**Benchtop mini centrifuge for PCR tube strips**

**Who and why**
- People at molecular biology benches lose sample as droplets on tube walls and caps. They need a few seconds' spin at their own place, without walking to a shared machine.

**What it must do**
- Spin two strips of eight 0.2 ml PCR tubes, or sixteen single tubes, in balanced pairs.
- Give at least 1,000 x g at every tube's tip.
- Show the user whether the rotor is still turning.
- Cut motor power before the lid has opened 5 degrees, and stop the rotor within 5 seconds of that.
- Open by at least 90 degrees and stay open.
- Need no more than 15 N at any control or to shut the lid.
- Let the rotor come off for washing without a tool, at 30 N or less.

**On the bench**
- Closed size up to 170 x 140 x 125 mm; mass up to 0.9 kg without adapter.
- Stay put on a smooth bench when switched on with one finger, and when spinning with 0.1 g of mismatch between the two sides.
- Work at 5 to 40 °C and stand wiping with soap or 70% ethanol.
- Keep a spilled tube away from motor and electronics.

**Must fit**
- Tubes: body 6.0 mm, rim 7 mm, length 21 mm, up to 0.4 g full; strips at 9 mm pitch.
- Our 12 V, 2.5 A mains adapter, with a 5.5 x 2.1 mm barrel plug.

**Volume and supply**
- 20,000 a year.
- We are a laboratory equipment maker with our own assembly and test. Our suppliers cover machining, sheet metal, casting, plastics and rubber moulding, printing, springs, electronics and catalogue parts.

# The design

**Straight strips on a round path**

A strip is straight, with 63 mm between its end tubes, so the tubes cannot all sit at one radius. Sixteen holes on a circle would give every tube the same acceleration, but would take no strips. I put one strip on each side of the axis.

The middle tubes set the speed. In a flat plate their tips would circle at about 20 mm, which gives 800 x g at 6,000 rpm (1.118e-6 x 20 x 6,000²). Tilting each row by 35 degrees swings the tips out to about 30 mm in the middle and 44 mm at the ends. That gives about 1,200 and 1,750 x g. At 5,000 rpm the middle tubes would get only 850, so the speed is 6,000 rpm.

A full end tube then pulls with about 6 N (0.4 g at 1,600 x g). The rotor is moulded in acetal, with a plate 2.7 mm thick. I estimate 16 MPa at the end holes, to be confirmed by test. Two gates placed opposite each other under the boss help the rotor to pack evenly, which matters for balance.

**Motor under the rotor, hung softly**

A belted rotor would need its own spindle and bearings. A bought brushed motor, 27.7 x 38 mm, fits upright under the rotor and drives it directly.

A 0.1 g mismatch at 44 mm makes 1.7 N, turning at 100 Hz (0.0001 kg x 628² x 0.044 m). Bolted to the case, the motor would pass that straight to the bench. Instead it hangs from a 1.2 mm steel plate in three rubber isolators. At an estimated 2 N/mm each sideways, under 0.12 kg, they sway at about 36 Hz, well below running speed. The price is that the drive passes through its resonances on every start. Whether the rotor then clears the cover, 1.6 mm away, is to be tested; if not, the mouth must widen.

**A case that does not slide**

Pressing the power button takes 4 N, of which 3.8 N acts along the bench. The button slopes, so the finger also presses down with 1.1 N. With a friction of 0.5, a 0.77 kg unit then holds 4.3 N. The plastics and motor alone are far too light, so three steel plates of 138 g each lie in the base. Two would hold only 3.7 N, and four would exceed the 0.9 kg limit. Three stamped plates of 2.5 mm also pierce easily, whereas a single 7.5 mm plate would have 6.5 mm holes narrower than its thickness. Four soft rubber cups carry the case.

**A rotor that clicks off**

A screwed rotor needs a tool or a knob, and can be left loose. A plain taper would centre well but could lock. I split the jobs on a turned brass hub:

- A flat shoulder sets the rotor's height.
- A 10 degree cone, with 0.15 mm of play on the diameter, only centres it.
- Two flats 5 mm apart drive it.
- Two fingers moulded into the rotor close under the hub's head, still bent by 0.25 mm, and draw the rotor down.

The hub's nose is roofed and the rotor's jaws are pointed, so they turn into line by themselves. The head's underside slopes at 45 degrees, so a straight pull opens the fingers, at an estimated 18 N. The play moves about 20 g of rotor and full tubes by 0.075 mm, which adds 0.6 N of unbalance. I accept that.

**Lid and latch**

The lid must be clear, and it is also the guard: a loose tube leaves at 28 m/s with 0.15 J. It is smoked polycarbonate, 2 to 2.5 mm thick.

A springy tongue on the lid would be the simplest latch, but polycarbonate held under strain and wiped with ethanol tends to craze. So the lid has a stiff keeper, and a separate ABS tab carries the hook. The tab turns on trunnions, and a coil spring gives 6.7 N on a 13 mm arm (0.9 N/mm x 7.4 mm). A finger 15 mm from the pivot feels about 6 N. The closing lid pushes the hook aside on two ramps. Both run out to edges, so the lid either latches or springs back.

**One pair of plungers lifts and senses**

A switch on the tab would report the tab, not the lid. Instead two lugs on the lid press two sprung acetal plungers, 32 mm in front of the hinge. Their springs (2.1 N each, from 0.28 N/mm x 7.5 mm) lift the released lid. An arm on the left plunger works a sealed changeover microswitch on the circuit board.

With the lid shut, the switch connects the motor to a 9 V regulator. With the lid released, it connects the motor to a brake resistor. Regulator and resistor are not in the model yet, and the resistor's value has to be worked out. The pin is pressed 2 mm; even its full return needs only 3.7 degrees of lid.

**Where a spill goes**

The motor stands under a cone whose mouth has a raised lip, roofed by the rotor with 1.6 mm between them. A kerb on the deck stands inside the cone's foot. The lugs need slots in the rim, so each plunger runs in a walled chute that leads liquid past the board to drains in the base. The tab's window has its own drain.

**Making the pieces**

At 20,000 a year, moulds pay for housing, base, cover and tab in ABS, for lid, rotor, grip and plungers, and for the rubber pieces. Housing and base part at a low seam, and the housing needs slides for the button, socket and hinge pins. The lid needs a polished tool with slides for the keeper and pin holes. The slanted tube holes are formed half by each mould half, so they need no slides. The hub is turned, with shoulder, cone and head cut in one chucking. Plate and weights are stamped from galvanised strip, and the springs are coiled from stainless wire.

Bought parts are the motor, button, microswitch, socket with its nut, coiled hinge pins, screws and washers.

**Built upside down**

The motor, plate, hub and cover go together first, and are screwed to the deck from below. Tab, tab spring, button and socket follow, then rotor, lid and hinge pins. The housing is then turned over, so that plungers and springs drop into their chutes before the board goes in. The base, already carrying feet and weights, closes the case with four screws.

**Check against the brief**

- Two strips or sixteen tubes: met, with 6.2 mm holes at 9 mm pitch.
- 1,000 x g at every tip: to be tested. The lowest is 1,200 at 6,000 rpm, and a full rotor must reach about 5,500 rpm.
- Rotor visible: met, through the clear lid. Whether it is seen to turn is to be tested: lamps flickering at 100 Hz can make 6,000 rpm look still, which would call for a running light.
- Power cut before 5 degrees: met, at 3.7 at the latest.
- Stop within 5 seconds: to be tested.
- Lid opens 90 degrees and stays: met, at 100, past its balance point.
- Controls up to 15 N: met for the tab (6 to 7 N) and button (4 N). Shutting the lid is estimated at 8 N, or 10.5 N with high friction; to be tested.
- Rotor off at 30 N: to be tested, 18 N estimated.
- Size: met, 155 x 122 x 112 mm over the socket, within 170 x 140 x 125.
- Mass: 0.77 kg estimated, to be weighed.
- Stays put when switched on, and with 0.1 g of mismatch: to be tested. The first holds by calculation at a friction of 0.5.
- Temperature, wiping and spills: to be tested.
- Adapter: met, with a 5.5 x 2.1 mm socket. Starting draws 2.25 A (9 V / 4 ohm) of its 2.5 A, and about 2.4 A at 5 °C.

**Weak spots**

- Middle tubes get about 30% less than end tubes, and none reaches the 2,000 x g that a 50 mm working radius would give.
- Nothing locks the lid while the rotor runs down, and nothing senses imbalance. The brief asks for neither.
- The hook overlaps the keeper by 1.2 mm, of which I expect 0.85 under load. If a pull on the shut lid frees it, hook and keeper must overlap more.
- Play and flex may leave 1.3 mm of switch travel, where up to 1 mm is needed.
- A thin tool pushed down the slot can close the switch with the lid open. This stays open: the right plunger needs a second switch, in series.
- Strong solvents craze the lid.
- Pulling the rotor off takes a second hand on the case, which weighs only 7.5 N.

design.py (build123d, millimetres) builds the pieces and their assembly, and ends with product, the parts list, where each made piece names the folder of its shop programs. Its other words: bodies: what moves as one, the first standing still; joins: how the copies of a body hold; joints: a tree, each at 0 in the pose drawn; after: joints that move first; holds_by: the pair that keeps a setting, or hand, or load; stops: copies that meet at the end of a range; followers: pushed along until they touch; springs: their two ends; order: each copy with the way it comes from, and how far; show: about six seconds of the product at work; comes_out: pulls right out; limbs: a latch, tab or flap that bends as part of its piece; yearly: how many are made in a year; spec: the ratings, loads, sizes and flows of such a product; harnesses: wires and cables with their ends, holds and runs, cut to length. Part 1 of 2:

FILE: design.py
"""Benchtop mini centrifuge with a rotor for two strips of eight 0.2 ml tubes. The rotor's axis is z; the tab faces -y."""
import math
from functools import cache

from build123d import *

WALL, DRAFT = 2, 0.6
PILOT, BOSS_D, CLEAR_D = 2.3, 6, 3.2  # for 2.9 mm thread-forming screws

# Shells are faired over control rows. A row is egg-shaped: height, reach to the front, back and sides, fullness of the back.
BASE_Z, SEAM_Z, DECK_Z, CROWN_Z, PIP_H = 1.5, 7.5, 50, 111.5, 0.5
NOSE = 0.6  # fullness of the front
SKIRT = ((SEAM_Z, 91.5, 61.5, 61, 0.82), (25, 90.5, 61, 60.5, 0.82), (44, 78.5, 58.5, 59.5, 0.82))
DECK = ((30, 82, 54, 55.5, 0.7), (DECK_Z + 1, 70.5, 53, 54.5, 0.7))
DOME = ((32, 84.5, 58, 59.5, 0.82), (62, 68, 56, 58.5, 0.82), (74.5, 54, 52, 56, 0.82), (98.5, 63.5, 57.5, 52, 0.8),
        (110.5, 35, 52.5, 40.5, 0.62), (111, 7.5, 26.5, 18.5, 0.56), (CROWN_Z, 2, 2, 2, 0.56))
BASE_EDGE = ((BASE_Z, 4.5), (2, 0.7), (SEAM_Z, 0.4))  # height, inset from the seam
LIP_Z, LIP_OUT, LIP_IN = 10, 2.3, 3.8
RIM_FRONT, RIM_BACK, RIM_RISE = 33, 43, (-70, -38, -16, 12)  # the rim climbs in an S between these y
RAMP_Y, RAMP_R, RAMP_L = 38, 190, 11  # behind a curved crease the deck falls to the rim, where the lid's corners swing

# Lid and hinge
LID_INSIDE, LID_CENTRE = 0.965, (0, -6, 52)  # the inside is the dome scaled: a wall of 2 to 2.5
BLOCK_Y, BLOCK_Z, BLOCK_R, HINGE_HALF = 55.5, 55.5, 4, 25  # back and top of the hinge block
HINGE_Y, HINGE_Z = 50, 50.5
PIN_D, PIN_L, PIN_X, PIN_SEAT, PIN_GRIP, PIN_RIB, PIN_EYE = 3.2, 24, 14, 3, 4.4, 1.6, 3.45  # ISO 8751 coiled pins: 3.15 to 3.35 free, for a hole of 3
KNUCKLE_W, KNUCKLE_Y, KNUCKLE_Z, LID_AJAR, LID_OPEN = 4.4, 46, 45, 6.5, 100
EYE_BOSS = (5, 6)
HEEL = Location((0, 55.8, 57.25), (6, 0, 0))  # the edge that lies on the block when the lid is open
LUG_X, LUG_Y, LUG_Z, SLOT_Y = 55.3, 18, 37.5, 17
GUIDE_X, GUIDE_Y, GUIDE_W, GUIDE_TURN = 54.3, -34, 7, 14
KEEPER = ((-71.4, 51), (-71.6, 40), (-73, 40), (-74.8, 43.5), (-73.3, 43.8), (-73.3, 51))  # y, z; the ramp runs out to an edge
KEEPER_W = 7
LID_RAMP, LID_CLICK = 1.6, 0.3  # between these angles of the lid the keeper rides on the hook

# Release tab, about its pivot
TAB_Y, TAB_Z, TAB_PRESS, TAB_CURVE, TAB_PLAY = -71, 29, 8.7, 42, 0.6
TAB_ARCH, TAB_R, TAB_BLEND = 0.7, 3, 0.9
TAB_SIDE = ((-11.6, 6), (-13, 6), (-17, 8), (-17, 11), (-11.5, 11.2), (-6, 19), (-4.8, 19), (-4.7, 18.3), (-11.2, 9))
TAB_FRONT = ((14, 0), (13.5, 10), (9, 18.2))  # half width, height
HOOK = ((-8, 14.1), (-2.6, 15.3), (-4.1, 18.4), (-5.2, 18.4))  # its nose has no land on which the lid could hang
CHEEK = ((-12, 6.5), (-6, 6.5), (-2.6, 0), (2.6, 0), *HOOK[1:], (-12, 9.5))
CHEEK_X, CHEEK_T, TRUNNION_D, TRUNNION_L, FORK_X, FORK_W = 5.6, 1.8, 4.8, 37, 17, 5
TAIL_W, TAIL_L, TAIL_T, SPRING_ARM, PEG_D = 14, 18, 2.8, 13, 4.2
WINDOW_W, WINDOW_Y = 31.4, -69.5
CRADLE_X, CRADLE_PLAY = 8.3, 0.3

# Motor cover and drive
CONE = ((37.5, DECK_Z), (37.4, 51), (20, 67), (17.5, 73.5))  # radius, height
MOUTH_R, MOUTH_LIP = 11, 1.2
KERB_R, COVER_R, MOUNT_R, SPIGOT_D = CONE[0][0] - 2.8, 24, 20, 4.5
PLATE_Z, PLATE_T, EAR_R = 55.5, 1.2, 6
GROMMET_D, GROOVE_D, SLEEVE_L, SLEEVE_T, SQUEEZE, WASHER_T, SPRING_WASHER_T = 10, 7.8, 4.2, 0.85, 0.3, 0.8, 0.5
MOTOR_D, MOTOR_L, MOTOR_BOSS, MOTOR_PITCH, SHAFT_D, SHAFT_L = 27.7, 38, 10, 16, 3.17, 16  # 385 frame with the 1/8 inch shaft
HUB_Z, COLLAR_D, HUB_L, HUB_BORE, HUB_CHAMFER = 60.5, 13.5, 24.5, 3.15, 0.3  # reamed for a press fit
ENTRY_D, ENTRY_L, BORE_L = 3.2, 5, PLATE_Z + SHAFT_L - HUB_Z  # the shaft's end bottoms in the bore
SEAT_D, SEAT_ANGLE, SEAT_L, NECK_Z, HEAD_D = 10.6, 10, 6.5, 11.6, 8  # heights above the rotor's underside
SEAT_PLAY, SEAT_CHAMFER = 0.15, 0.3  # the hub's cone is smaller by more than the moulded bore scatters, and never wedges
FLATS, FLATS_Z, RIDGE, CATCH, PRELOAD = 5, 6, 0.2, 0.4, 0.25

# Strip rotor, from its underside
ROTOR_Z, ROTOR_TURN = 70, 12
ROTOR_L, TABLE_Z, FOLD_Y, WING_W, ROW_Y, WING_ANGLE = 74, 9, 14.5, 10.5, 5, 35
ROTOR_T = 2.7  # the whole plate is as thick as the end holes need for full tubes
TUBE_HOLE, TUBE_PITCH, TUBES = 6.2, 9, 8  # 0.2 ml PCR strip at the SBS pitch
TUBE_LEAD, LEAD_ANGLE = 0.5, 30  # the lead-in leaves a land for the tube's 7 mm rim
GRIP_D, GRIP_H, GRIP_WALL, GRIP_DISH = 22, 8, 1.5, 0.3
WELL_D, WELL_Z, WELL_WALL, JAW_Z, FINGER_W, FINGER_T = 15.6, 2.5, 1.5, 13, 2.8, 1.9

# Electrics, fastenings and feet
BUTTON_D, BUTTON_HOLE, BUTTON_TRAVEL = 14, 12, 2
BUTTON_PANEL, KEY_W, KEY_H = 1.75, 1.5, 0.5
BUTTON = Plane((0, -88.6, 21), x_dir=(1, 0, 0), z_dir=Vector(0, -1, 0).rotate(Axis.X, -16))
JACK = Plane((0, 60.7, 20), x_dir=(-1, 0, 0), z_dir=Vector(0, 1, 0).rotate(Axis.X, 3.8))  # takes a 5.5 x 2.1 barrel plug
PANEL_HOLES = {"button": (BUTTON, BUTTON_HOLE, BUTTON_D + 0.3, True), "socket": (JACK, 8.2, 11, False)}  # seat, hole, spot face, keyway
BOARD_W, BOARD_L, BOARD_T, BOARD_Z, BOARD_NOTCH = 33, 56, 1.6, 32.5, (8, 13.5)
BOARD = Location((-36.5, -4, BOARD_Z), (0, 180, 0))  # parts face down
BOARD_HOLES, BOARD_RIB = ((11, 6), (-11.5, -23)), (-26, 14)
BOARD_PLUGS = {"J1": (-12, 23.5), "J2": (-2.5, -23), "J3": (-10.5, 7)}
SWITCH_X, SWITCH_Y, SWITCH_H, SWITCH_PITCH, SWITCH_HOLE, SWITCH_PRESS = -41, 14, 7, 5.08, 1.2, 2
PLUNGER_X, PLUNGER_D, PLUNGER_BORE, PLUNGER_L, PLUNGER_TOP, POST_Z = 51.8, 9.2, 6, 27, 1.5, 23
ARM_W, ARM_Z, CHUTE_W, CHUTE_Z = 5, BOARD_Z + SWITCH_H + 0.3, 9.8, 24
SKID, SKID_L = (0.9, 1.2), 5
TOWER_Z, TOWERS = 34, [(x, y) for y in (-50, 30) for x in (-31, 31)]
DRAINS = [(0, -68), *[(s * PLUNGER_X, SLOT_Y + y) for s in (-1, 1) for y in (-6, 6)]]  # under the tab's window and the lugs' slots
WEIGHT_SIDE = ((24, -51), (24, -43), (46, -43), (46, 23), (24, 23), (24, 52))
WEIGHTS, WEIGHT_T, WEIGHT_Z, WEIGHT_R, WEIGHT_SCREWS = 3, 2.5, 4.5, 3, ((-34, -32), (34, -32), (14, 40))
FOOT_D, FOOT_HOLE, FOOT_RIM, FOOT_CUP = 12, 5, 1, 0.6
FEET = ((-11, -77), (11, -77), (-38, 41), (38, 41))
COVER_SCREWS = [p.position for p in PolarLocations(COVER_R, 3, 90)]
MOUNTS = [p.position for p in PolarLocations(MOUNT_R, 3, 30)]
PLATE_HOLES = [(0, 0, MOTOR_BOSS + 0.2), *[(s * MOTOR_PITCH / 2, 0, 2.7) for s in (-1, 1)], *[(p.X, p.Y, GROOVE_D) for p in MOUNTS]]
WEIGHT_CORNERS = [*WEIGHT_SIDE, *[(-x, y) for x, y in reversed(WEIGHT_SIDE)]]
WEIGHT_HOLES, WEIGHT_TOP = [(0, 0, 30), *[(x, y, BOSS_D + 0.5) for x, y in WEIGHT_SCREWS]], WEIGHT_Z + WEIGHTS * WEIGHT_T
BOARD_CORNERS = [(-BOARD_W / 2, -BOARD_L / 2), (BOARD_W / 2 - 2, -BOARD_L / 2), (BOARD_W / 2, 3 - BOARD_L / 2), (BOARD_W / 2, BOARD_NOTCH[1]),
                 (BOARD_NOTCH[0] + 1, BOARD_NOTCH[1]), (BOARD_NOTCH[0], BOARD_NOTCH[1] + 1), (BOARD_NOTCH[0], BOARD_L / 2), (-BOARD_W / 2, BOARD_L / 2)]
SWITCH_PINS = [(BOARD.position.X - SWITCH_X, SWITCH_Y - BOARD.position.Y + k * SWITCH_PITCH) for k in (-1, 0, 1)]
UNDER_DECK, FLOOR_Z, SPIGOT_Z = DECK_Z - WALL, BASE_Z + WALL, PLATE_Z - SLEEVE_L
LUG_LIFT = RIM_BACK - WALL - LUG_Z
TAB_SPRING = dict(wire=0.6, outer=6, active_coils=8, free_length=25, fitted_length=UNDER_DECK - TAB_Z - TAIL_T / 2)
LID_SPRING = dict(wire=0.45, outer=5.5, active_coils=10, free_length=20.5, fitted_length=LUG_Z - PLUNGER_TOP - POST_Z)
ON_Z = (Align.CENTER, Align.CENTER, Align.MIN)


def egg(z, front, back, side, full, inset=0):
    """The control points of a row's four quarters."""
    tips = [Vector(0, back - inset), Vector(inset - side, 0), Vector(0, inset - front), Vector(side - inset, 0)]
    return [[p + Vector(0, 0, z) for p in (a, a + k * b, b + k * a, b)] for a, b, k in zip(tips, tips[1:] + tips[:1], (full, NOSE, NOSE, full))]


def shell(rows, inset=0):
    """A smooth solid from the first row to the last."""
    eggs = [egg(*row, inset) for row in rows]
    sides = [Face.make_bezier_surface(list(quarter)) for quarter in zip(*eggs)]
    ends = [Face(Wire([Edge.make_bezier(*quarter) for quarter in end])) for end in (eggs[0], eggs[-1])]
    return Solid(Shell(sides + ends))


def band(*steps):
    """The seam's outline, faired over (height, inset) steps."""
    _, front, back, side, full = SKIRT[0]
    return shell([(z, front - inset, back - inset, side - inset, full) for z, inset in steps])


def turned(*points):
    """A solid of revolution about z from (radius, height) corners."""
    with BuildPart() as part:
        with BuildSketch(Plane.XZ):
            Polygon(*points, align=None)
        revolve(axis=Axis.Z)
    return part.part


def across(points, width):
    """A (y, z) outline extruded evenly along x."""
    with BuildPart() as part:
        with BuildSketch(Plane.YZ):
            Polygon(*points, align=None)
        extrude(amount=width / 2, both=True)
    return part.part


def post(x, y, tip, root, size, turn=0, draft=DRAFT):
    """A round or oblong post that has its size at the tip and widens by the draft toward the root."""
    with BuildPart() as part:
        for z, more in ((tip, 0), (root, 2 * abs(root - tip) * math.tan(math.radians(draft)))):
            with BuildSketch(Plane((x, y, z))):
                Rectangle(size[0] + more, size[1] + more, rotation=turn) if isinstance(size, tuple) else Circle((size + more) / 2)
        loft()
    return part.part


def under_rim(drop=0, heel=False):
    """All that lies under the rim. With heel: under the lid's edge, which clears the rim at the back and curls round the hinge."""
    low, high = RIM_FRONT - drop, RIM_BACK - drop + 0.3 * heel
    with BuildPart() as part:
        with BuildSketch(Plane.YZ):
            with BuildLine():
                rise = Bezier(*zip(RIM_RISE, (low, low, high, high)))
                end = Line(rise @ 1, (HINGE_Y, high)) @ 1
                if heel:
                    end = JernArc(end, (1, 0), HINGE_Z - high, 50) @ 1
                Polyline(end, (150, end.Y), (150, -50), (-150, -50), (-150, low), rise @ 0)
            make_face()
        extrude(amount=120, both=True)
    return part.part


@cache
def housing_form(inset=0):
    """Skirt, deck and hinge block as one solid, inset from the outside."""
    with BuildPart() as deck:
        add(shell(DECK, inset))
        top, foot = DECK_Z - inset, RIM_BACK - inset
        crease = RAMP_R - inset / 4
        with Locations((0, RAMP_Y - RAMP_R)):
            add(turned((0, 0), (crease + RAMP_L * top / (top - foot), 0), (crease, top), (0, top)), mode=Mode.INTERSECT)
        if not inset:
            fillet(deck.faces().sort_by(Axis.Z)[-1].edges().filter_by(GeomType.CIRCLE, reverse=True), 1.2)
    with BuildPart() as form:
        with BuildSketch(Plane.YZ) as block:
            r, step, face = BLOCK_R - inset, DECK_Z - 1 - inset, 46 + inset
            Polygon((30, 39), (BLOCK_Y - inset + 0.2, 39), (BLOCK_Y - inset, BLOCK_Z - inset), (face + 0.5, BLOCK_Z - inset), (face, step), (30, step), align=None)
            front, back = block.vertices().group_by(Axis.Y)[-1].sort_by(Axis.X)
            fillet(back, r)
            fillet(block.vertices().sort_by_distance(front)[0], r / 2)
            fillet(block.vertices().sort_by_distance((face, step))[0], 3 + inset)
        extrude(amount=HINGE_HALF + 1, both=True)
        add(post(0, 45, BLOCK_Z, 38, (2 * (HINGE_HALF - inset), 40)), mode=Mode.INTERSECT)
        add(deck.part)
        add(shell(SKIRT, inset) & under_rim(inset))
    return form.part


def housing_windows():
    """The tab's window, the room in its cradles, and the slots for the lid's lugs."""
    reach = TRUNNION_D / 2 + CRADLE_PLAY
    front, back = TAB_Y - reach, WINDOW_Y - 0.2
    return [post(0, WINDOW_Y - 10, RIM_FRONT, DECK_Z + 1, (WINDOW_W, 20)),
            *[post(s * CRADLE_X, (front + back) / 2, TAB_Z - reach, RIM_FRONT + 1, (WALL + 2, back - front)) for s in (-1, 1)],
            *[post(s * (LUG_X - 0.3), SLOT_Y, RIM_BACK - WALL, DECK_Z + 1, (3.6, 8)) for s in (-1, 1)]]


def tab_passage():
    return post(0, TAB_Y, UNDER_DECK, RIM_FRONT + 1, (WINDOW_W - 0.4, 10))


def chute():
    """Walls round a plunger, slit for its arm. They nest it, and lead what comes through the slot past the board."""
    with BuildPart() as part:
        add(post(PLUNGER_X + 5, 0, CHUTE_Z, UNDER_DECK + 0.5, (CHUTE_W + 12.6, CHUTE_W + 2.6)))
        add(post(PLUNGER_X + 7, 0, DECK_Z, CHUTE_Z, (CHUTE_W + 14, CHUTE_W)), mode=Mode.SUBTRACT)
        add(post(PLUNGER_X, 0, DECK_Z, CHUTE_Z, (20, ARM_W + 0.5)), mode=Mode.SUBTRACT)
    return part.part


def panel_hole(seat, hole, face, keyed):
    """A spot-faced hole in the skirt, relieved so that its core draws out level."""
    level = Vector(0, seat.z_dir.Y, 0).normalized()
    with BuildPart() as part:
        with BuildSketch(seat.offset(-WALL)):
            Circle(hole / 2)
        relief = WALL * abs(seat.z_dir.Z / seat.z_dir.Y) / 2
        with BuildSketch(seat), Locations((0, -relief)):
            Circle(hole / 2 + relief)
        loft()
        with BuildSketch(seat):
            Circle(face / 2)
        extrude(amount=40, dir=level)
        if keyed:
            with BuildSketch(seat), Locations((0, hole / 2 - 1)):
                Rectangle(KEY_W + 0.2, 2 * (1 + KEY_H))
            extrude(amount=-WALL - 0.2, dir=level)
    return part.part


@cache
def make_housing():
    bosses = [(x, y, TOWER_Z) for x, y in TOWERS] + [(BOARD * Pos(*hole)).position for hole in BOARD_HOLES]
    with BuildPart() as housing:
        add(housing_form())
        add(housing_form(WALL), mode=Mode.SUBTRACT)
        for s in (-1, 1):  # cradles carry the tab while the base is off
            add(post(s * CRADLE_X, WINDOW_Y - 10.4, TAB_Z - 5.5, RIM_FRONT + 0.5, (WALL - 0.4, 20)) & housing_form(WALL / 2))
            add(Location((0, SLOT_Y), 90 - 90 * s) * chute() & housing_form(WALL / 2))
        add(housing_windows(), mode=Mode.SUBTRACT)
        add(tab_passage(), mode=Mode.SUBTRACT)
        for s in (-1, 1):  # each pin sits in the hinge block's thick end wall and in a rib
            for x, width in ((HINGE_HALF - PIN_GRIP / 2, PIN_GRIP), (PIN_X + PIN_RIB / 2, PIN_RIB)):
                add(post(s * x, HINGE_Y, HINGE_Z - 4.5, BLOCK_Z, (width, 10)) & housing_form(WALL / 2))
        add(post(0, BLOCK_Y - WALL + 0.2, RIM_BACK - WALL, BLOCK_Z - 2.5, (2 * HINGE_HALF - 3, 1)))  # behind the lid's stop
        for x, y, tip in bosses:
            add(post(x, y, tip, UNDER_DECK + 1, BOSS_D))
            add(post(x, y, UNDER_DECK, tip, PILOT - 0.2, draft=0.5), mode=Mode.SUBTRACT)
        add(post(*BOARD_RIB, BOARD_Z, UNDER_DECK + 1, (6, 1.2)))  # backs the board where it is plugged
        for s in (-1, 1):  # ribs that shut the tab's trunnions into the base's forks
            add(post(s * FORK_X, TAB_Y, TAB_Z + FORK_W / 2, DECK_Z - 1, (1.6, 6)) & shell(DECK, WALL / 2))
        add(post(0, TAB_Y + SPRING_ARM, UNDER_DECK - 3, UNDER_DECK, PEG_D))
        # A kerb inside the cone's foot centres it and keeps spills from the motor
        add(turned((KERB_R - 2.6, DECK_Z), (KERB_R, DECK_Z), (KERB_R - 1.2, DECK_Z + 1.5), (KERB_R - 2.4, DECK_Z + 1.5)))
        with BuildSketch(Plane.XY.offset(UNDER_DECK)):
            Circle(MOTOR_D / 2 + 3)
            with Locations(*COVER_SCREWS):
                Circle(CLEAR_D / 2)
            with Locations(*MOUNTS):
                Circle(4.5)
        extrude(amount=WALL, mode=Mode.SUBTRACT)
        with Locations((0, HINGE_Y, HINGE_Z)):
            Cylinder(PIN_SEAT / 2, 2 * HINGE_HALF + 2, rotation=(0, 90, 0), mode=Mode.SUBTRACT)
        add([panel_hole(*hole) for hole in PANEL_HOLES.values()], mode=Mode.SUBTRACT)
    return housing.part


@cache
def make_base():
    with BuildPart() as base:
        add(band(*BASE_EDGE))
        add(band((SEAM_Z, LIP_OUT), (LIP_Z, LIP_OUT + 0.3)))
        add(band((FLOOR_Z, LIP_IN + 0.4), (LIP_Z, LIP_IN)), mode=Mode.SUBTRACT)
        for x, y in TOWERS:  # screw wells
            add(post(x, y, TOWER_Z, FLOOR_Z, 10))
            add(post(x, y, TOWER_Z - WALL, BASE_Z, 7), mode=Mode.SUBTRACT)
            with Locations((x, y, TOWER_Z)):
                Hole(CLEAR_D / 2, WALL)
        for s in (-1, 1):  # forks and end stops for the tab's trunnions
            add(post(s * FORK_X, TAB_Y, TAB_Z + 2, FLOOR_Z, (1.4, 9)))
            add(post(s * (FORK_X + 2.5), TAB_Y, TAB_Z + 2, FLOOR_Z, (5, 1.2)))
        with BuildSketch(Plane.YZ):
            with Locations((TAB_Y, TAB_Z + 2)):
                SlotCenterToCenter(4, FORK_W, rotation=90)
        extrude(amount=TRUNNION_L / 2 + 0.2, both=True, mode=Mode.SUBTRACT)
        with BuildSketch(Plane((0, TAB_Y, TAB_Z + 0.3))):  # their lead-in
            Rectangle(TRUNNION_L + 0.4, FORK_W)
        extrude(amount=2, taper=-35, mode=Mode.SUBTRACT)
        for size in ((10, 1.2), (1.2, 5)):  # the tab's tail rests here
            add(post(0, TAB_Y + TAIL_L - 2, TAB_Z - TAIL_T / 2, FLOOR_Z, size))
        for s in (-1, 1):  # the plungers' posts, pointed to find their springs
            add(post(s * PLUNGER_X, SLOT_Y, POST_Z, FLOOR_Z, PLUNGER_BORE - 0.3))
            add(post(s * PLUNGER_X, SLOT_Y, POST_Z + 8, POST_Z, 1.5, draft=9))
            add(post(s * PLUNGER_X, SLOT_Y, POST_Z - WALL, BASE_Z, 3), mode=Mode.SUBTRACT)
        for x, y in WEIGHT_SCREWS:  # shouldered bosses hold the weights clear of the floor
            add([post(x, y, WEIGHT_Z, FLOOR_Z, BOSS_D + 3), post(x, y, WEIGHT_TOP - 0.3, FLOOR_Z, BOSS_D)])
            add(post(x, y, FLOOR_Z - 0.7, WEIGHT_TOP, PILOT - 0.1, draft=0.5), mode=Mode.SUBTRACT)
        with BuildSketch(Plane.XY.offset(BASE_Z)):
            with Locations(*FEET):
                Circle(FOOT_HOLE / 2)
            with GridLocations(5, 0, 5, 1):  # vents under the motor
                SlotOverall(20, 2, rotation=90)
            with Locations(*DRAINS):
                SlotOverall(6, 3)
        extrude(amount=WALL, mode=Mode.SUBTRACT)
    return base.part


def dome(depth=0):
    """The lid's solid form: 0 at its outside, 1 at its inside."""
    return shell(DOME).scale(1 - depth * (1 - LID_INSIDE), about=LID_CENTRE)


def tab_outline(play=0):
    """The tab as seen from the front, extruded through the lid's wall."""
    side = [(x + play, z + play) for x, z in TAB_FRONT]
    with BuildPart() as part:
        with BuildSketch(Plane.XZ.offset(-3)) as outline:
            with BuildLine():
                flanks = Polyline(*[(-x, z) for x, z in reversed(side)], *side)
                ThreePointArc(flanks @ 0, (0, side[-1][1] + TAB_ARCH), flanks @ 1)
            make_face()
            fillet(outline.vertices().filter_by_position(Axis.Y, 5, 25), TAB_R + play)
        extrude(amount=120)
    return part.part


def lid_notches():
    """The room for the hinge block and for the tab."""
    return [HEEL * post(0, -6, 0, -16, (2 * HINGE_HALF + 0.8, 16)), Pos(0, TAB_Y, TAB_Z) * tab_outline(TAB_PLAY)]


def pin_eye(side):
    return Plane((side * HINGE_HALF, HINGE_Y, HINGE_Z), z_dir=(side, 0, 0)) * post(0, 0, 0, 60, PIN_EYE)


@cache
def make_lid():
    with BuildPart() as lid:
        add(dome())
        add(dome(1), mode=Mode.SUBTRACT)
        for s in (-1, 1):  # knuckles, and the ribs that stiffen the rim beside the deck
            add(post(s * (HINGE_HALF + 0.3 + KNUCKLE_W / 2), KNUCKLE_Y + 5, KNUCKLE_Z, 100, (KNUCKLE_W, 10)) & dome(0.5))
            add(post(s * GUIDE_X, GUIDE_Y, RIM_FRONT, 60, (5, GUIDE_W), -s * GUIDE_TURN) & dome(0.5))
            # Where the pin passes the dome, a square-faced boss closes round it and ends flush with it
            add(post(s * (PIN_X + PIN_L - EYE_BOSS[0] / 2), HINGE_Y, HINGE_Z + EYE_BOSS[1] / 2, RIM_BACK, EYE_BOSS) - dome(0.5))
            add(post(s * (PIN_X + PIN_L + 1), HINGE_Y, KNUCKLE_Z, 100, (7, EYE_BOSS[1])) & dome(0.5))
        add(under_rim(heel=True), mode=Mode.SUBTRACT)
        for s in (-1, 1):  # lugs for the plungers, pointed to find their slots
            add(post(s * LUG_X, LUG_Y, LUG_Z + 2, 80, (2, 3)) & dome(0.5))
            add(post(s * LUG_X, LUG_Y, LUG_Z + 2, LUG_Z, (2, 3), draft=-11))
        add(lid_notches(), mode=Mode.SUBTRACT)
        add(across(KEEPER, KEEPER_W))
        with Locations((0, 0, CROWN_Z)):  # the pip round the gate
            add(turned((0, -1), (3.5, -1), (3.5, -0.2), (2.5, PIP_H), (0, PIP_H)))
        add([pin_eye(-1), pin_eye(1)], mode=Mode.SUBTRACT)
    return lid.part


@cache
def make_release_tab():
    with BuildPart() as tab:
        with BuildSketch(Plane.YZ) as side:
            Polygon(*TAB_SIDE, align=None)
            fillet(side.vertices().sort_by_distance(TAB_SIDE[4])[0], TAB_R)
        nose = Axis((0, TAB_CURVE, 0), (0, 0, 1))
        add(revolve(axis=nose, revolution_arc=60, mode=Mode.PRIVATE).rotate(nose, -30))
        add(tab_outline(), mode=Mode.INTERSECT)
        fillet(tab.faces().sort_by(Axis.Y)[0].edges().filter_by(lambda e: abs(e.center().X) > TAB_R), TAB_R)
        front = tab.faces().filter_by(lambda f: abs(f.center().X) < 1 and f.normal_at().Z > 0 and f.normal_at().Y < -0.01).edges()
        fillet([edge for edge in front if front.count(edge) == 1], TAB_BLEND)  # all round the face that the finger presses
        add(across(HOOK, 2 * CHEEK_X))
        split_y = HOOK[1][0]
        for s in (-1, 1):  # cheeks, drafted downward under the hook and upward behind it
            add(across(CHEEK, 20) & post(s * CHEEK_X, split_y - 5, 0, 19, (CHEEK_T, 10)))
            add(across(CHEEK, 20) & post(s * CHEEK_X, split_y + 5, 17, 0, (CHEEK_T, 10)))
        Cylinder(TRUNNION_D / 2, TRUNNION_L, rotation=(0, 90, 0))
        with Locations((0, TAIL_L / 2, 0)):
            Box(TAIL_W, TAIL_L, TAIL_T)
        add(post(0, SPRING_ARM, 3.7, 0, PEG_D))
    return tab.part


def cover_form():
    """The cone as a solid that ends in the middle of its wall."""
    return turned((0, DECK_Z), *[(r - 1, z - 0.5 * (z > DECK_Z)) for r, z in CONE], (0, CONE[-1][1] - 0.5))


@cache
def make_motor_cover():
    (foot, z0), (_, z1), (neck, z2), (top, z3) = CONE
    lip = ((MOUTH_R + 1.8, z3), (MOUTH_R + 1.4, z3 + MOUTH_LIP), (MOUTH_R, z3 + MOUTH_LIP), (MOUTH_R - 0.1, z3 - WALL))  # turns drips from the mouth
    with BuildPart() as cover:
        with BuildSketch(Plane.XZ) as section:
            Polygon(*CONE, *lip, (top - 1.4, z3 - WALL), (neck - 1.7, z2 - 1.1), (foot - 2.6, z1 - 0.3), (foot - 2.5, z0), align=None)
            fillet(section.vertices().filter_by(lambda v: top - WALL < v.X <= neck), 1.2)
        revolve(axis=Axis.Z)
        for p in COVER_SCREWS:
            add(post(p.X, p.Y, z0, z2, BOSS_D) & cover_form())
            add(post(p.X, p.Y, z0 + 10, z0, PILOT - 0.1, draft=0.5), mode=Mode.SUBTRACT)
        for p in MOUNTS:  # shouldered posts for the isolators
            shoulder = PLATE_Z + PLATE_T + SLEEVE_L
            add(post(p.X, p.Y, shoulder, z3, 6.6) & cover_form())
            add(post(p.X, p.Y, SPIGOT_Z, shoulder, SPIGOT_D))
            add(post(p.X, p.Y, SPIGOT_Z + 10.5, SPIGOT_Z, 1.6, draft=0.5), mode=Mode.SUBTRACT)
    return cover.part


def wing_plane(side):
    """The upper face of a wing, at the middle of its row of holes."""
    return Plane(Rot(0, 0, 90 - 90 * side) * Pos(0, FOLD_Y, TABLE_Z) * Rot(WING_ANGLE, 0, 0) * Pos(0, ROW_Y))


def seat(z, play=0):
    """(radius, height) on the cone that centres the rotor: in its bore, or with play on the hub."""
    return (SEAT_D - play) / 2 - z * math.tan(math.radians(SEAT_ANGLE)), z


def flank(r):
    """(radius, height) on the 45 degree underside of the hub's head."""
    return r, NECK_Z + r - seat(NECK_Z, SEAT_PLAY)[0]


def rotor_bore():
    """The chamfered cone, and over it the room under the jaws, which are pointed so that they turn the hub into line."""
    with BuildPart() as bore:
        add(turned((0, 0), (SEAT_D / 2 + SEAT_CHAMFER, 0), seat(SEAT_CHAMFER), seat(SEAT_L), (HEAD_D / 2 + 0.08, JAW_Z), (0, JAW_Z)))
        with BuildSketch(Plane.XZ), Locations((0, SEAT_L + 0.3)):
            Polygon((0, 0), (8, 8), (-8, 8), align=None)
        extrude(amount=SEAT_D, both=True, mode=Mode.SUBTRACT)
    return bore.part


def finger_slab():
    return post(0, 0, JAW_Z, WELL_Z, (20, FINGER_W))


@cache
def make_strip_rotor():
    spigot, back = GRIP_D / 2 - GRIP_WALL, ((seat(WELL_Z)[0] + FINGER_T, WELL_Z), (HEAD_D / 2 + 1.3, JAW_Z))
    catch, catch_z = flank(HEAD_D / 2 - CATCH)
    barb = catch - PRELOAD
    with BuildPart() as rotor:
        mitre = FOLD_Y + ROTOR_T * math.tan(math.radians(WING_ANGLE / 2))
        heel = wing_plane(1).from_local_coords((0, -ROW_Y, -ROTOR_T))
        half = ((mitre, TABLE_Z - ROTOR_T), (heel.Y, heel.Z), (FOLD_Y, TABLE_Z))
        add(across((*half, *[(-y, z) for y, z in reversed(half)]), ROTOR_L))
        with BuildSketch(wing_plane(1), wing_plane(-1)) as wing:
            with Locations((0, WING_W / 2 - ROW_Y)):
                Rectangle(ROTOR_L, WING_W)
            fillet(wing.vertices().group_by(Axis.Y)[-1], 4)
        extrude(amount=-ROTOR_T)
        with Locations(wing_plane(1), wing_plane(-1)), GridLocations(TUBE_PITCH, 0, TUBES, 1):
            CounterSinkHole(TUBE_HOLE / 2, TUBE_HOLE / 2 + TUBE_LEAD * math.tan(math.radians(LEAD_ANGLE)), ROTOR_T + 1, 2 * LEAD_ANGLE)
        # A spigot locates the grip; the well under it holds two driving jaws, and two fingers that draw the rotor onto the hub's shoulder
        add(turned((spigot - 1.3, TABLE_Z), (spigot, TABLE_Z), (spigot - 0.05, TABLE_Z + 1.5), (spigot - 1.2, TABLE_Z + 1.5)))
        add(post(0, 0, 0, TABLE_Z, WELL_D + 2 * WELL_WALL))
        add(post(0, 0, WELL_Z, TABLE_Z, WELL_D), mode=Mode.SUBTRACT)
        add(turned((0, WELL_Z), *back, (0, JAW_Z)) - post(0, 0, WELL_Z, JAW_Z, (20, FLATS)))
        add(rotor_bore(), mode=Mode.SUBTRACT)
        add(finger_slab() & turned(seat(WELL_Z), *back, (barb + JAW_Z - catch_z, JAW_Z), (barb, catch_z), (barb, catch_z - 0.3), (barb + 1.1, catch_z - 2.5)))
    return rotor.part


@cache
def make_rotor_grip():
    with BuildPart() as grip:
        Cone(GRIP_D / 2, GRIP_D / 2 - 0.2, GRIP_H, align=ON_Z)
        fillet(grip.edges().sort_by(Axis.Z)[-1], 1)
        Cone(GRIP_D / 2 - GRIP_WALL, GRIP_D / 2 - GRIP_WALL - 0.2, GRIP_H - GRIP_WALL, align=ON_Z, mode=Mode.SUBTRACT)
        fillet(grip.edges(Select.LAST).sort_by(Axis.Z)[-1], 0.5)
        with Locations((0, 0, GRIP_H - GRIP_DISH)):
            Cone(GRIP_D / 2 - 3.5, GRIP_D / 2 - 1.5, GRIP_DISH, align=ON_Z, mode=Mode.SUBTRACT)
    return grip.part


def hub_profile():
    """(radius, height) from the nose down: lead-in, head, flank, cone, the shoulder that carries the rotor, collar."""
    rise, (head, head_z) = ROTOR_Z - HUB_Z, flank(HEAD_D / 2)
    collar, land = COLLAR_D / 2, COLLAR_D / 2 - HUB_CHAMFER
    coupling = ((head, head_z + 0.3), (head, head_z), seat(NECK_Z, SEAT_PLAY), seat(0, SEAT_PLAY), (land, 0), (collar, -HUB_CHAMFER))
    return [(head - 0.9, HUB_L), *[(r, z + rise) for r, z in coupling], (collar, HUB_CHAMFER), (land, 0)]


@cache
def make_drive_hub():
    with BuildPart() as hub:
        add(turned(*hub_profile(), (ENTRY_D / 2 + HUB_CHAMFER, 0), (ENTRY_D / 2, HUB_CHAMFER), (ENTRY_D / 2, ENTRY_L),
                   (HUB_BORE / 2, ENTRY_L), (HUB_BORE / 2, BORE_L), (0, BORE_L), (0, HUB_L)))
        with BuildSketch(Plane.YZ):  # two flats, roofed to a ridge
            step = ROTOR_Z - HUB_Z + FLATS_Z
            Polygon((FLATS / 2, step), (HEAD_D, step), (HEAD_D, HUB_L), (RIDGE / 2, HUB_L), (FLATS / 2, HUB_L - (FLATS - RIDGE) / 2), align=None)
            mirror(about=Plane.YZ)
        extrude(amount=HEAD_D, both=True, mode=Mode.SUBTRACT)
    return hub.part


@cache
def make_motor_plate():
    with BuildPart() as plate:
        with BuildSketch() as blank:
            RegularPolygon(MOUNT_R + 2 * EAR_R, 3, rotation=30)
            fillet(blank.vertices(), EAR_R)
            for x, y, d in PLATE_HOLES:
                with Locations((x, y)):
                    Circle(d / 2, mode=Mode.SUBTRACT)
        extrude(amount=PLATE_T)
    return plate.part


@cache
def make_weight():
    with BuildPart() as weight:
        with BuildSketch() as blank:
            Polygon(*WEIGHT_CORNERS, align=None)
            fillet(blank.vertices(), WEIGHT_R)
            for x, y, d in WEIGHT_HOLES:
                with Locations((x, y)):
                    Circle(d / 2, mode=Mode.SUBTRACT)
        extrude(amount=WEIGHT_T)
    return weight.part


@cache
def make_isolator():
    """A grommet whose waist floats clear of the spigot between two thin, tapered sleeves."""
    bore, groove, rim, face = SPIGOT_D / 2, GROOVE_D / 2, GROMMET_D / 2, PLATE_T / 2
    end = face + SLEEVE_L + SQUEEZE
    half = ((groove, face), (rim, face), (rim, face + SLEEVE_T), (groove, face + SLEEVE_T), (bore + SLEEVE_T, end - 0.5), (bore + SLEEVE_T, end),
            (bore, end), (bore, end - 0.5), (groove - SLEEVE_T, face + SLEEVE_T))
    return turned(*[(r, face + z) for r, z in half], *[(r, face - z) for r, z in reversed(half)])


@cache
def make_foot():
    """A barbed cup. It stands on a ring outside the shoulder that carries the base, and so gives softly."""
    stem, rim = FOOT_HOLE / 2, FOOT_D / 2
    with BuildPart() as foot:
        add(turned((0, 0), (rim - 0.3, 0), (rim, FOOT_RIM), (rim - 2, BASE_Z), (stem, BASE_Z), (stem, FLOOR_Z),
                   (stem + 0.6, FLOOR_Z), (stem + 0.6, FLOOR_Z + 0.5), (stem - 0.5, FLOOR_Z + 2.5), (0, FLOOR_Z + 2.5)))
        Cylinder(1.2, FLOOR_Z + 0.5, align=ON_Z, mode=Mode.SUBTRACT)
        Cone(rim - 1.3, rim - 1.7, FOOT_CUP, align=ON_Z, mode=Mode.SUBTRACT)
    return foot.part


def plunger_arm():
    """(x, z) from the plunger's top. The arm steps up on its way to the lid switch, so that no drop runs along it."""
    root, tip, z = -0.1 - PLUNGER_D / 2, -PLUNGER_X - SWITCH_X - 2, ARM_Z - LUG_Z
    return (tip, z), (root - 0.1, z), (root, 0), (root + 2.5, 0), (root + 2.2, z + WALL), (tip + 0.1, z + WALL)


@cache
def make_lid_plunger():
    with BuildPart() as plunger:
        with BuildSketch(Plane.XZ):
            Polygon(*plunger_arm(), align=None)
        extrude(amount=ARM_W, both=True)
        add(post(0, 0, 5, 0, (30, ARM_W - 0.1)), mode=Mode.INTERSECT)
        add(post(0, 0, -PLUNGER_L, 0, PLUNGER_D - 0.56))
        add(post(PLUNGER_D / 2, 0, -SKID_L, 0, SKID))  # a skid runs on the skirt and holds the plunger upright under the lug
        add(post(0, 0, -PLUNGER_TOP, -PLUNGER_L, PLUNGER_BORE - 0.2), mode=Mode.SUBTRACT)
        chamfer(plunger.edges().group_by(Axis.Z)[0].sort_by(SortBy.RADIUS)[0], 0.5)
    return plunger.part


@cache
def make_circuit_board():
    with BuildPart() as board:
        with BuildSketch():
            Polygon(*BOARD_CORNERS, align=None)
            with Locations(*BOARD_HOLES):
                Circle(CLEAR_D / 2, mode=Mode.SUBTRACT)
            with Locations(*SWITCH_PINS):
                Circle(SWITCH_HOLE / 2, mode=Mode.SUBTRACT)
        extrude(amount=BOARD_T)
    return board.part


def ring(outer, bore, height):
    return turned((bore / 2, 0), (outer / 2, 0), (outer / 2, height), (bore / 2, height))


def make_tab_spring():
    return ring(TAB_SPRING["outer"], TAB_SPRING["outer"] - 2 * TAB_SPRING["wire"], TAB_SPRING["fitted_length"])


def make_lid_spring():
    return ring(LID_SPRING["outer"], LID_SPRING["outer"] - 2 * LID_SPRING["wire"], LID_SPRING["fitted_length"])


# Bought parts
def make_screw(d, length, head_d, head_h, point=0.3):
    with BuildPart() as screw:
        tip = 0.1 * d if point > 1 else d / 2 - point
        add(turned((0, -length), (tip, -length), (d / 2, point - length), (d / 2, 0), (head_d / 2, 0), (head_d / 2, head_h / 2), (head_d / 3, head_h), (0, head_h)))
        with BuildSketch(Plane.XY.offset(head_h)):
            Rectangle(d, d / 4)
            Rectangle(d / 4, d)
        extrude(amount=-head_h / 2, mode=Mode.SUBTRACT)
    return screw.part


def make_hinge_pin():
    fitted, free = PIN_SEAT / 2 + 0.015, PIN_D / 2
    return turned((0, 0), (fitted - 0.2, 0), (fitted, 0.9), (fitted, HINGE_HALF - PIN_X), (free, PIN_L - 0.9), (fitted - 0.2, PIN_L), (0, PIN_L))


def make_motor():
    bore, boss, tail = SHAFT_D / 2 + 0.02, MOTOR_BOSS / 2, -MOTOR_L - 2.5
    with BuildPart() as motor:
        add(turned((bore, tail), (boss, tail), (boss, -MOTOR_L), (MOTOR_D / 2, -MOTOR_L), (MOTOR_D / 2, 0), (boss, 0), (boss, 2.5), (bore, 2.5)))
        with GridLocations(MOTOR_PITCH, 0, 2, 1):
            Hole(1.25, 4)
        with Locations((0, -10, -MOTOR_L - 1.25)):  # the outlet that grips the leads
            Box(4, 5, 2.5)
    return motor.part


def make_motor_shaft():
    r, tail = SHAFT_D / 2, -MOTOR_L - 2.5
    return turned((0, tail), (r, tail), (r, SHAFT_L - 0.8), (r - 0.3, SHAFT_L), (0, SHAFT_L))


def make_power_switch():
    body = BUTTON_HOLE / 2 - 0.05
    with BuildPart() as switch:
        add(turned((0, -15), (body, -15), (body, 0), (BUTTON_D / 2, 0), (BUTTON_D / 2, 0.6), (5.5, 1.3), (4.5, 1.3), (4.5, -5), (0, -5)))
        add(turned((5, -6), (body, -6), (body + 0.5, -BUTTON_PANEL), (5, -BUTTON_PANEL)) & post(0, 0, 0, -7, (20, 3)))  # snap wings
        with Locations((0, body, -1.5)):  # key
            Box(KEY_W, 2 * KEY_H, 3)
    return switch.part


def make_power_button():
    with BuildPart() as button:
        with Locations((0, 0, BUTTON_TRAVEL - 5)):
            Cylinder(4.4, 4.8, align=ON_Z)
        fillet(button.edges().sort_by(Axis.Z)[-1], 0.8)
    return button.part


def make_lid_switch():
    with BuildPart() as switch:
        Box(5.3, 13.3, SWITCH_H, align=ON_Z)
        with Locations((0, SLOT_Y - SWITCH_Y, SWITCH_H)):
            Hole(1.05, 4.8)
        with Locations((0, 0, -3.5)), GridLocations(0, SWITCH_PITCH, 1, 3):
            Cylinder(0.5, 3.5, align=ON_Z)
    return switch.part


def make_switch_pin():
    return turned((0, -5), (1, -5), (1, -0.3), (0.6, 0), (0, 0))


def make_socket():
    with BuildPart() as socket:
        add(turned((0, -13), (3.25, -13), (3.25, -8), (4, -8), (4, 0), (5, 0), (5, 2), (2.85, 2), (2.85, -7), (1, -7), (1, 0.5), (0, 0.5)))
    return socket.part


def make_socket_nut():
    with BuildPart() as nut:
        with BuildSketch():
            RegularPolygon(6.5, 6, major_radius=False)
            Circle(4, mode=Mode.SUBTRACT)
        extrude(amount=4)
    return nut.part

if __name__ == "__main__":
    screw, small_screw, motor_screw = make_screw(2.9, 9.5, 5.5, 2.4, 2.3), make_screw(2.2, 9.5, 4.2, 1.8, 1.8), make_screw(2.5, 5, 5, 2.1)
    washer, spring_washer, weight_washer = ring(8, 2.7, WASHER_T), ring(6, 2.7, SPRING_WASHER_T), ring(9, 3.2, WASHER_T)
    assembly = Compound(children=[
        Location() * make_housing(),  # Housing-1
        Location() * make_base(),  # Base-1
        Location() * make_lid(),  # Lid-1
        *[Location((s * PIN_X, HINGE_Y, HINGE_Z), (0, 90 * s, 0)) * make_hinge_pin() for s in (-1, 1)],  # Hinge pin
        Location((0, TAB_Y, TAB_Z)) * make_release_tab(),  # Release tab-1
        Location((0, TAB_Y + SPRING_ARM, TAB_Z + TAIL_T / 2)) * make_tab_spring(),  # Tab spring-1
        *[Location((s * PLUNGER_X, SLOT_Y, LUG_Z), 90 - 90 * s) * make_lid_plunger() for s in (-1, 1)],  # Lid plunger
        *[Location((s * PLUNGER_X, SLOT_Y, POST_Z)) * make_lid_spring() for s in (-1, 1)],  # Lid spring
        Location() * make_motor_cover(),  # Motor cover-1
        Location((0, 0, PLATE_Z)) * make_motor_plate(),  # Motor plate-1
        Location((0, 0, PLATE_Z)) * make_motor(),  # Motor-1
        Location((0, 0, PLATE_Z)) * make_motor_shaft(),  # Motor shaft-1
        Location((0, 0, HUB_Z), (0, 0, ROTOR_TURN)) * make_drive_hub(),  # Drive hub-1
        Location((0, 0, ROTOR_Z), (0, 0, ROTOR_TURN)) * make_strip_rotor(),  # Strip rotor-1
        Location((0, 0, ROTOR_Z + TABLE_Z)) * make_rotor_grip(),  # Rotor grip-1
        Location(BUTTON) * make_power_switch(),  # Power switch-1
        Location(BUTTON) * make_power_button(),  # Power button-1
        Location(JACK) * make_socket(),  # Socket-1
        Location(JACK.offset(-5.86)) * make_socket_nut(),  # Socket nut-1
        BOARD * make_circuit_board(),  # Circuit board-1
        Location((SWITCH_X, SWITCH_Y, BOARD_Z)) * make_lid_switch(),  # Lid switch-1
        Location((SWITCH_X, SLOT_Y, ARM_Z)) * make_switch_pin(),  # Switch pin-1
        *[Location((p.X, p.Y, PLATE_Z)) * make_isolator() for p in MOUNTS],  # Isolator
        *[Location((p.X, p.Y, SPIGOT_Z - WASHER_T)) * washer for p in MOUNTS],  # Washer
        *[Location((p.X, p.Y, SPIGOT_Z - WASHER_T), (180, 0, 0)) * small_screw for p in MOUNTS],  # Isolator screw
        *[Location((s * MOTOR_PITCH / 2, 0, PLATE_Z + PLATE_T)) * spring_washer for s in (-1, 1)],  # Spring washer
        *[Location((s * MOTOR_PITCH / 2, 0, PLATE_Z + PLATE_T + SPRING_WASHER_T)) * motor_screw for s in (-1, 1)],  # Motor screw
        *[Location((p.X, p.Y, UNDER_DECK), (180, 0, 0)) * screw for p in COVER_SCREWS],  # Cover screw
        *[BOARD * Location((x, y, BOARD_T)) * screw for x, y in BOARD_HOLES],  # Board screw
        *[Location((x, y, TOWER_Z - WALL), (180, 0, 0)) * screw for x, y in TOWERS],  # Case screw
        *[Location((x, y, 0)) * make_foot() for x, y in FEET],  # Foot
        *[Location((0, 0, WEIGHT_Z + k * WEIGHT_T)) * make_weight() for k in range(WEIGHTS)],  # Weight
        *[Location((x, y, WEIGHT_TOP)) * weight_washer for x, y in WEIGHT_SCREWS],  # Weight washer
        *[Location((x, y, WEIGHT_TOP + WASHER_T)) * screw for x, y in WEIGHT_SCREWS],  # Weight screw
    ])


def copies(name, count):
    return [f"{name}-{k + 1}" for k in range(count)]


def made(name, material, finish):
    return {name: {"folder": name.lower().replace(" ", "_"), "material": material, "finish": finish}}


def lead(name, plug, unit, by, end, pitch, run, *wires):
    """Two wires from a plug on the board to a unit."""
    return {"name": name, "after": "Board screw-2",
            "ends": {"plug": {"board": "Circuit board-1", "ref": plug},
                     "unit": {"on": unit, "by": by, "at": end.origin, "out": -end.z_dir, "row": end.x_dir, "pitch": pitch}},
            "runs": [["plug", *run, "unit"]],
            "wires": [[net, f"plug.{pin}", f"unit.{k + 1}", f"AWG24 {colour}", 0.6] for k, (net, pin, colour) in enumerate(wires)]}


MOTOR_OUTLET = Plane((-2, -10, PLATE_Z - MOTOR_L - 1.4), x_dir=(0, 1, 0), z_dir=(1, 0, 0))
BLUE, BLACK = "#0a84e0 plastic", "black plastic"
MOTOR = "brushed DC motor, 385 frame, 9 V 5 W 6000 rpm, 4 ohm, ordered with a 3.17 x 16 shaft and flying leads"
POWER_SWITCH = "latching push switch, 12 mm snap-in, IP67 with potted leads, 24 V 3 A, 4 N"
LID_SWITCH = "changeover microswitch, IP67, pin trips at 0.6 to 1 of its 2.1 mm travel, 12 V 3 A, 1.2 N"
ROTOR = Plane(Location((0, 0, ROTOR_Z), (0, 0, ROTOR_TURN)))
FINGERS, FINGER_R, FINGER_BEND = {"left finger": -1, "right finger": 1}, seat(WELL_Z)[0] + FINGER_T / 2, 4.5
PLUNGERS = (("left plunger", 1, -PLUNGER_X), ("right plunger", 2, PLUNGER_X))
LID_GRIP, LID_BROW, ROTOR_GRIP = [-22, -78, RIM_FRONT], [0, -38, 102], [GRIP_D / 2, 0, ROTOR_Z + TABLE_Z + GRIP_H / 2]
TUBE_PLACE = ROTOR.from_local_coords(wing_plane(-1).from_local_coords((TUBE_PITCH * 2.5, 0, 0)))
ROTOR_LIFT = HUB_Z + HUB_L - ROTOR_Z + 1
UP, DOWN = [0, 0, 1], [0, 0, -1]

product = {
    "name": "Benchtop mini centrifuge with strip rotor",
    "yearly": 20000,
    "pieces": {
        **made("Housing", "ABS", BLUE), **made("Base", "ABS", BLACK), **made("Lid", "PC", "#b5ac9c clear"),
        **made("Release tab", "ABS", BLUE), **made("Motor cover", "ABS", BLACK),
        **made("Strip rotor", "acetal (POM)", BLACK), **made("Rotor grip", "acetal (POM)", BLACK),
        **made("Lid plunger", "acetal (POM)", BLACK), **made("Drive hub", "brass C360", "brass"),
        **made("Motor plate", "galvanised steel DX51D", "zinc steel"), **made("Weight", "galvanised steel DX51D", "zinc steel"),
        **made("Tab spring", "stainless steel 304", "stainless steel"), **made("Lid spring", "stainless steel 304", "stainless steel"),
        **made("Isolator", "rubber NR", "black rubber"), **made("Foot", "rubber NR", "black rubber"),
        **made("Circuit board", "FR4", "green plastic"),
        "Motor": {"bought": MOTOR, "finish": "zinc steel", "grams": 70,
                  "threads": [{"male": False, "d": 2.5, "pitch": 0.45, "from": [s * MOTOR_PITCH / 2, 0, 0], "to": [s * MOTOR_PITCH / 2, 0, -4]} for s in (-1, 1)]},
        "Motor shaft": {"bought": MOTOR, "finish": "steel", "grams": 4},
        "Power switch": {"bought": POWER_SWITCH, "finish": BLACK, "grams": 3},
        "Power button": {"bought": POWER_SWITCH, "finish": BLACK, "grams": 0.5},
        "Lid switch": {"bought": LID_SWITCH, "finish": BLACK, "grams": 0.7},
        "Switch pin": {"bought": LID_SWITCH, "finish": BLACK, "grams": 0.02},
        "Hinge pin": {"bought": "coiled pin ISO 8751, 3 x 24, stainless", "material": "stainless steel 304", "finish": "stainless steel"},
        "Weight washer": {"bought": "large washer DIN 9021, 3.2 x 9 x 0.8", "material": "steel", "finish": "zinc steel"},
        "Socket": {"bought": "JACK 5.5x2.1"}, "Socket nut": {"bought": "ISO4035 M8x1"},
        "Washer": {"bought": "large washer DIN 9021, 2.7 x 8 x 0.8", "material": "steel", "finish": "zinc steel"},
        "Isolator screw": {"bought": "TAPPING 2.2x9.5"}, "Spring washer": {"bought": "DIN137 M2.5"},
        "Motor screw": {"bought": "ISO7045 M2.5x5"},  # with a thread-locking patch
        **{name: {"bought": "TAPPING 2.9x9.5"} for name in ("Cover screw", "Board screw", "Case screw", "Weight screw")}},
    "bodies": {"frame": ["Housing-1"], "lid": ["Lid-1"], "tab": ["Release tab-1"], **{name: [f"Lid plunger-{k}"] for name, k, _ in PLUNGERS},
               "spindle": ["Motor shaft-1", "Drive hub-1"], "rotor": ["Strip rotor-1", "Rotor grip-1"],
               "button": ["Power button-1"], "switch pin": ["Switch pin-1"]},
    "joins": [*[[pin, "Housing-1", "press"] for pin in copies("Hinge pin", 2)], ["Drive hub-1", "Motor shaft-1", "press"],
              ["Rotor grip-1", "Strip rotor-1", "weld"],
              ["Power switch-1", "Housing-1", "snap"], ["Lid switch-1", "Circuit board-1", "solder"],
              *[[foot, "Base-1", "snap"] for foot in copies("Foot", 4)]],
    "joints": [
        {"name": "tab", "type": "hinge", "on": "frame", "moves": "tab", "at": [0, TAB_Y, TAB_Z], "axis": [1, 0, 0], "range": [0, TAB_PRESS]},
        # Shut, the lid is caught under the tab's hook until the tab is pressed; open, it leans on its heel past centre
        {"name": "lid", "type": "hinge", "on": "frame", "moves": "lid", "at": [0, HINGE_Y, HINGE_Z], "axis": [-1, 0, 0], "range": [0, LID_OPEN],
         "holds_by": ["Release tab-1", "Lid-1"]},
        {"name": "spin", "type": "hinge", "on": "frame", "moves": "spindle", "at": [0, 0, PLATE_Z], "axis": UP},
        # The rotor needs only the open lid; its own two spring fingers hold it in the hub's groove
        {"name": "rotor", "type": "slide", "on": "spindle", "moves": "rotor", "at": [0, 0, ROTOR_Z], "axis": UP, "range": [0, ROTOR_LIFT],
         "after": {"lid": LID_OPEN}, "comes_out": True, "holds_by": ["Strip rotor-1", "Drive hub-1"]},
        # Plungers and switch pin start where the shut lid holds them, with overtravel left
        *[{"name": name, "type": "slide", "on": "frame", "moves": name, "at": [x, SLOT_Y, POST_Z], "axis": UP, "range": [0, LUG_LIFT]} for name, _, x in PLUNGERS],
        {"name": "lid switch", "type": "slide", "on": "frame", "moves": "switch pin", "at": [SWITCH_X, SLOT_Y, ARM_Z], "axis": UP, "range": [0, SWITCH_PRESS]},
        {"name": "button", "type": "slide", "on": "frame", "moves": "button", "at": BUTTON.origin, "axis": -BUTTON.z_dir, "range": [0, BUTTON_TRAVEL]}],
    "stops": [{"joint": "lid", "at": 0, "between": ["Lid-1", "Housing-1"]}, {"joint": "lid", "at": LID_OPEN, "between": ["Lid-1", "Housing-1"]},
              {"joint": "tab", "at": 0, "between": ["Release tab-1", "Base-1"]}, {"joint": "tab", "at": TAB_PRESS, "between": ["Release tab-1", "Housing-1"]},
              {"joint": "rotor", "at": 0, "between": ["Strip rotor-1", "Drive hub-1"]},
              *[{"joint": name, "at": LUG_LIFT, "between": [f"Lid plunger-{k}", "Housing-1"]} for name, k, _ in PLUNGERS]],
    # The closing lid's keeper cams the tab aside, ramp on ramp, and the tab's spring snaps the hook back over it
    "followers": [{"joint": "tab", "between": ["Release tab-1", "Lid-1"], "toward": -1},
                  *[{"joint": name, "between": [f"Lid plunger-{k}", "Lid-1"], "toward": 1} for name, k, _ in PLUNGERS],
                  {"joint": "lid switch", "between": ["Switch pin-1", "Lid plunger-1"], "toward": 1},
                  *[{"joint": name, "between": ["Strip rotor-1", "Drive hub-1"], "toward": -1} for name in FINGERS]],
    "limbs": [{"name": name, "of": "Strip rotor-1", "at": ROTOR.from_local_coords((s * FINGER_R, 0, WELL_Z)), "axis": ROTOR.y_dir * s, "range": [0, FINGER_BEND],
               "box": [[s * 5 - 2.2, -FINGER_W / 2 - 0.4, WELL_Z + 0.05], [s * 5 + 2.2, FINGER_W / 2 + 0.4, JAW_Z + 0.5]]} for name, s in FINGERS.items()],
    "springs": [{"copy": "Tab spring-1", "from": ["tab", [0, TAB_Y + SPRING_ARM, TAB_Z + TAIL_T / 2]], "to": ["frame", [0, TAB_Y + SPRING_ARM, UNDER_DECK]]},
                *[{"copy": f"Lid spring-{k}", "from": ["frame", [x, SLOT_Y, POST_Z]], "to": [name, [x, SLOT_Y, LUG_Z - PLUNGER_TOP]]} for name, k, x in PLUNGERS]],
    "harnesses": [
        lead("Supply lead", "J1", "Socket-1", "solder", JACK.offset(-13), 4, [52, [-18, 26, 14.5], [-4, 36, 17]], ("+12V", 1, "red"), ("GND", 2, "black")),
        lead("Button lead", "J2", "Power switch-1", "lead", BUTTON.offset(-15), 3, [75, [-25, -35, 16], [-15, -50, 16], [-8, -62, 15]], ("GUARDED", 1, "red"), ("VIN", 2, "orange")),
        lead("Motor lead", "J3", "Motor-1", "lead", MOTOR_OUTLET, 2, [42, [-24, -8, 14.5]], ("MOTOR", 3, "red silicone"), ("GND", 1, "black silicone"))],
